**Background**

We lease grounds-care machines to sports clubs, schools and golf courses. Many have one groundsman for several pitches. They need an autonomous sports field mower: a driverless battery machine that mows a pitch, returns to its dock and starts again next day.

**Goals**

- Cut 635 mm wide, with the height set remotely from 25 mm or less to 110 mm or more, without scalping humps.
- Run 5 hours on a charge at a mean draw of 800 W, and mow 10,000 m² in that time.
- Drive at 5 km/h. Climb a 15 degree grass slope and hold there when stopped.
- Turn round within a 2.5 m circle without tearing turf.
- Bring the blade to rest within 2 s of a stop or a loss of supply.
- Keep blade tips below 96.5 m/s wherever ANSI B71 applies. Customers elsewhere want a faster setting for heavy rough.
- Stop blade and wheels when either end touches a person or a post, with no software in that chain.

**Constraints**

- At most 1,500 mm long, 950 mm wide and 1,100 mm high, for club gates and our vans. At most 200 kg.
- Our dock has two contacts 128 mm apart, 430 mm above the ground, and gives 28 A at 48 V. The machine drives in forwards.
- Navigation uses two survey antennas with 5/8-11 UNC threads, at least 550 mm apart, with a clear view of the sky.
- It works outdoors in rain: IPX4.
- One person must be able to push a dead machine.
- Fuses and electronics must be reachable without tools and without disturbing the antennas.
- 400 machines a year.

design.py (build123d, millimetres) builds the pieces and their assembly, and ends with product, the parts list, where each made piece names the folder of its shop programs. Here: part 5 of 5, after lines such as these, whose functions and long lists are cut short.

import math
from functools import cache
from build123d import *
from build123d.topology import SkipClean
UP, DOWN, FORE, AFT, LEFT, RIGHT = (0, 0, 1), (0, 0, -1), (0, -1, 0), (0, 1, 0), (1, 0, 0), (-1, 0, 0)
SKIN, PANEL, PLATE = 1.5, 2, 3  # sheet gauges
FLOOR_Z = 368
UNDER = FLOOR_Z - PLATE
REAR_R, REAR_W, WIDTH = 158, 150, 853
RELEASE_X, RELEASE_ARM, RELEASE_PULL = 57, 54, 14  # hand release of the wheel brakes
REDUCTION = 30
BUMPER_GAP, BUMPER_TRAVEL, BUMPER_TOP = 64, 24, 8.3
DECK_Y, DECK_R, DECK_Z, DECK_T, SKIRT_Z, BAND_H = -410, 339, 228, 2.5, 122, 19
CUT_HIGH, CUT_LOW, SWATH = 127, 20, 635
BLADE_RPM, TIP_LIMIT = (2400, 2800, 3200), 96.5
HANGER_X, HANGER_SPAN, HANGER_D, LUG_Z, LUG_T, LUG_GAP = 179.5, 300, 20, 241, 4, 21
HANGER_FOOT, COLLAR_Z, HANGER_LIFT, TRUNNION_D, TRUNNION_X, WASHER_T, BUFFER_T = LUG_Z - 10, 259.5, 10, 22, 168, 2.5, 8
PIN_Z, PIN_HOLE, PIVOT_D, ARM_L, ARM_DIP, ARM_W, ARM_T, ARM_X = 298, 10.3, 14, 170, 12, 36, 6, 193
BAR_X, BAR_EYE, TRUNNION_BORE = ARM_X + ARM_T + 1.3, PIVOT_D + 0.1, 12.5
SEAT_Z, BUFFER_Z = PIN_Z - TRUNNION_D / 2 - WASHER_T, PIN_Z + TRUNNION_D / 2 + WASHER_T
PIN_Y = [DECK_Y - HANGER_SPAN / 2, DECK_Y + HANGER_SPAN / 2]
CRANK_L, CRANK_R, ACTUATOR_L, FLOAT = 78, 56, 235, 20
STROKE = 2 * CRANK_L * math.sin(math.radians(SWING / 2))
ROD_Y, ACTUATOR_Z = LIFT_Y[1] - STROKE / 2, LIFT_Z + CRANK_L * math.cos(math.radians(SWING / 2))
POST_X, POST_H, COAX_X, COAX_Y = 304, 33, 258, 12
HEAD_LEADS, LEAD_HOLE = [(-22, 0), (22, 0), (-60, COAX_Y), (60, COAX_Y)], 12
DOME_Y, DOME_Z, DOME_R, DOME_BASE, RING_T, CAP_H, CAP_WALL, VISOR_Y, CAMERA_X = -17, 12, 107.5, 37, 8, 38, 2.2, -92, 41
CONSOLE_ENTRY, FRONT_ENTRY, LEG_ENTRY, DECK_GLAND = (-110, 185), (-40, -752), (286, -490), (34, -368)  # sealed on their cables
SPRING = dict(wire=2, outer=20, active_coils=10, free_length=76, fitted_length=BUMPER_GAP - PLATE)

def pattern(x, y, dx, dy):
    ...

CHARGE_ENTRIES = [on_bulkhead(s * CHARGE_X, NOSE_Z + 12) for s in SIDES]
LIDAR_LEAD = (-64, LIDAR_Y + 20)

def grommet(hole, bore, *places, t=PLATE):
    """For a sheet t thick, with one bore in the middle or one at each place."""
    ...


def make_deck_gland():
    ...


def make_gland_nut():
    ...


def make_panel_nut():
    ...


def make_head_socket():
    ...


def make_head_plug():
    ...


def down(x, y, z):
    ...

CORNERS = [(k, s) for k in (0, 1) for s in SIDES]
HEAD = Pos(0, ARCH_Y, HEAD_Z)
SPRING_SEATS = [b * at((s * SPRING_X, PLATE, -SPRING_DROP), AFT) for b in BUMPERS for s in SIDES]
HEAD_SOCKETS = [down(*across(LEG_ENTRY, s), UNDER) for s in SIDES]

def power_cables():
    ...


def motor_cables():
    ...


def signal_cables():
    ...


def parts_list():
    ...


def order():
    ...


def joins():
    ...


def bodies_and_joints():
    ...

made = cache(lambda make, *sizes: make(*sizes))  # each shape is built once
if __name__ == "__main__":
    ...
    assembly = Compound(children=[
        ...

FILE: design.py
        *[place * made(make_head_socket) for place in HEAD_SOCKETS],  # Head socket
        *[place * made(make_head_plug) for place in HEAD_SOCKETS],  # Head plug
        *[place * down(0, 0, -PLATE) * made(make_panel_nut) for place in HEAD_SOCKETS],  # Panel nut
        *[entry.location * down(0, 0, -SKIN) * grommet(LEAD_HOLE, 5, t=SKIN) for entry in CHARGE_ENTRIES],  # Charge entry
        Pos(*DECK_GLAND, FLOOR_Z) * make_deck_gland(),  # Deck gland-1
        down(*DECK_GLAND, UNDER) * make_gland_nut(),  # Gland nut-1
        *[HEAD * Pos(x, y, 0) * grommet(LEAD_HOLE, 7) for x, y in HEAD_LEADS[2:] + pattern(0, COAX_Y, 2 * COAX_X, 0)],  # Small grommet
        *[HEAD * Pos(x, y, PANEL) * grommet(LEAD_HOLE, 7, t=PLATE + PANEL) for x, y in HEAD_LEADS[:2]],  # Saddle grommet
        HEAD * down(*LIDAR_LEAD, DOME_Z) * grommet(LEAD_HOLE, 7),  # Small grommet-5
    ])

    product = {
        "name": "Autonomous sports field mower",
        "yearly": 400,
        "pieces": parts_list(),
        **bodies_and_joints(),
        "joins": joins(),
        "loops": [{"between": ["actuator rod", "rear lift"], "at": [0, ROD_Y, ACTUATOR_Z], "axis": list(LEFT)},
                  *({"between": [f"{name} bar", "front lift"], "at": [s * BAR_X, PIN_Y[0], PIN_Z], "axis": list(LEFT)} for name, s in (("left", 1), ("right", -1)))],
        "couples": [{"follows": f"{name} rotor", "drive": f"{name} wheel", "ratio": REDUCTION, "between": [f"Reducer input-{k}", f"Reducer output-{k}"], "unit": True}
                    for k, name in ((1, "left"), (2, "right"))]
        + [{"follows": f"{name} brake lever", "drive": f"{name} release", "ratio": math.degrees(1 / RELEASE_ARM), "cable": True} for name in ("left", "right")],
        "stops": [{"joint": f"{end} bumper", "at": travel, "between": [copy, beam]} for k, end, beam in ((1, "front", "Front beam-1"), (2, "rear", "Tail beam-1"))
                  for travel, copy in ((0, f"Left flag-{k}"), (BUMPER_TRAVEL, f"Slide plate-{2 * k}"))]
        + [{"joint": "hangers", "at": 0, "between": ["Hanger washer-3", "Trunnion-3"]}, {"joint": "hangers", "at": HANGER_LIFT, "between": ["Hanger-3", "Spring seat-3"]}]
        + [{"joint": "deck float.slide", "at": travel, "between": ["Short pin-5", "Actuator lug-1"]} for travel in (0, FLOAT)],
        # The deck weighs about 290 N. Through arms and crank it pulls on the actuator with up to 710 N, and so keeps its pin at the slot's rear end.
        "followers": [{"joint": "deck float.slide", "between": ["Short pin-5", "Actuator lug-1"], "toward": -1}],
        "springs": [{"copy": f"Bumper spring-{k + 1}", "from": [("front bumper", "rear bumper")[k // 2], list(seat.position)],
                     "to": ["frame", list((seat * Pos(0, 0, SPRING["fitted_length"])).position)]} for k, seat in enumerate(SPRING_SEATS)]
        + [{"copy": f"Hanger spring-{n}", "from": ["deck", [s * HANGER_X, PIN_Y[k], COLLAR_Z]], "to": ["left bar" if s > 0 else "right bar", [s * HANGER_X, PIN_Y[k], SEAT_Z]]}
           for n, (k, s) in enumerate(CORNERS, 1)],
        "rolls": {"along": list(FORE), "wheels": [["left wheel", "Rear tyre-1"], ["right wheel", "Rear tyre-2"], ["left caster wheel", "Front tyre-1"], ["right caster wheel", "Front tyre-2"]]},
        # The blade driver is shipped locked at 2800 rpm, 93 m/s at the tip; neither the app nor the computer can raise that, and an overspeed cuts the torque and drops the brake.
        #   Only the maker releases 3200 rpm, 106 m/s, and never where ANSI B71 applies. Motor, brake, blade and balance are sized for that speed.
        # The actuator has no brake: its screw locks itself
        "drives": [*({"joint": f"{name} wheel", "by": [f"Wheel motor-{k}", f"Wheel rotor-{k}"], "rated": 64, "peak": 130, "speed": 600, "brake": True} for k, name in ((1, "left"), (2, "right"))),
                   {"joint": "blade", "by": ["Blade motor-1", "Blade rotor-1"], "rated": 6, "peak": 13, "speed": max(BLADE_RPM) * 360 // 60, "brake": True},
                   {"joint": "deck height", "by": ["Actuator-1", "Actuator rod-1"], "rated": 1200, "peak": 1500, "speed": 6, "brake": True}],
        "tools": [{"on": "Blade-1", "at": [0, DECK_Y, CUT_HIGH], "payload_kg": 0}],

        # 48 V: two packs in parallel, 100 A fuse-disconnector, main contactor, fused bus block. Each wheel driver takes 18 A (35 A peak), the blade driver 47 A (100 A peak).
        #   The converter has a 10 A fuse ahead of the main contactor; the key switch's second pole turns it, and so everything, on and off.
        #   The nose pins bring 28 A from the dock through the charge contactor and a 40 A fuse. A lead from the plus pin feeds the board's own 24 V, 0.3 A
        #   regulator and a sense input: the board closes that contactor only on the dock's voltage, also with flat packs or the key off, and opens it when the current ends.
        # 24 V, 8 A from the converter: control board (contactor coils, actuator 2 A, lamps, four bumper switches) and, up the left leg, the sensor head.
        # 12 V, 5 A from the converter: computer, and from it the screen with the rain sensor. Head data comes down the right leg; both head cables plug in
        #   under the floor. Lidar, camera and both satellite antennas end on the vision module, the whips on the computer.
        # Each wheel driver has a lead to its motor, encoder and brake (with the hand release's switch); the blade motor's hybrid cable carries phases, Hall sensors
        #   and brake. CAN links board, computer, drivers and packs.
        # Stop circuit: stop button, key switch and a watchdog relay, which the controller drops on a lift or tilt, lie in series with the main contactor's coil.
        #   Behind them four relays, each held in by one bumper switch, lie in series with the drivers' enable lines (safe torque off).
        #   Without enable or supply a driver drops its spring brake: the blade's 0.054 kg m2 stop from 3200 rpm in 1.5 s on 12 N m. Ordinary stops are regenerative.
        # A bumper trips after 3 of its 24 mm. The other 21 stop the mower from 0.25 m/s (40 ms, then 3 m/s2); lidar and camera slow it to that within 1.5 m of
        #   anything in its way. A relay that times out after 2 s lets the wheels alone back off. Two knobs behind the drive box release the wheel brakes for pushing.
        # Cable ties are left out
        "cables": [*power_cables(), *motor_cables(), *signal_cables()],
        "order": order(),
        "show": [{"move": {"deck height": round(STROKE, 1), "blade": 720}, "seconds": 1.5},
                 {"move": {"roll": 700, "blade": 2880}, "seconds": 2, "steady": True, "light": True},
                 {"move": {"front bumper": BUMPER_TRAVEL}, "seconds": 0.3},
                 {"move": {"front bumper": 0, "deck height": 0, "left caster": 180, "right caster": -180}, "seconds": 1.4},
                 {"move": {"roll": 300}, "seconds": 1}],
        # watts is the mean draw; the rating is IPX4, with no figure for solids
        "spec": {"size": [1330, WIDTH, 980], "grams": 170000, "volts": 48, "watts": 800, "run_hours": 5, "ip": 24},
    }
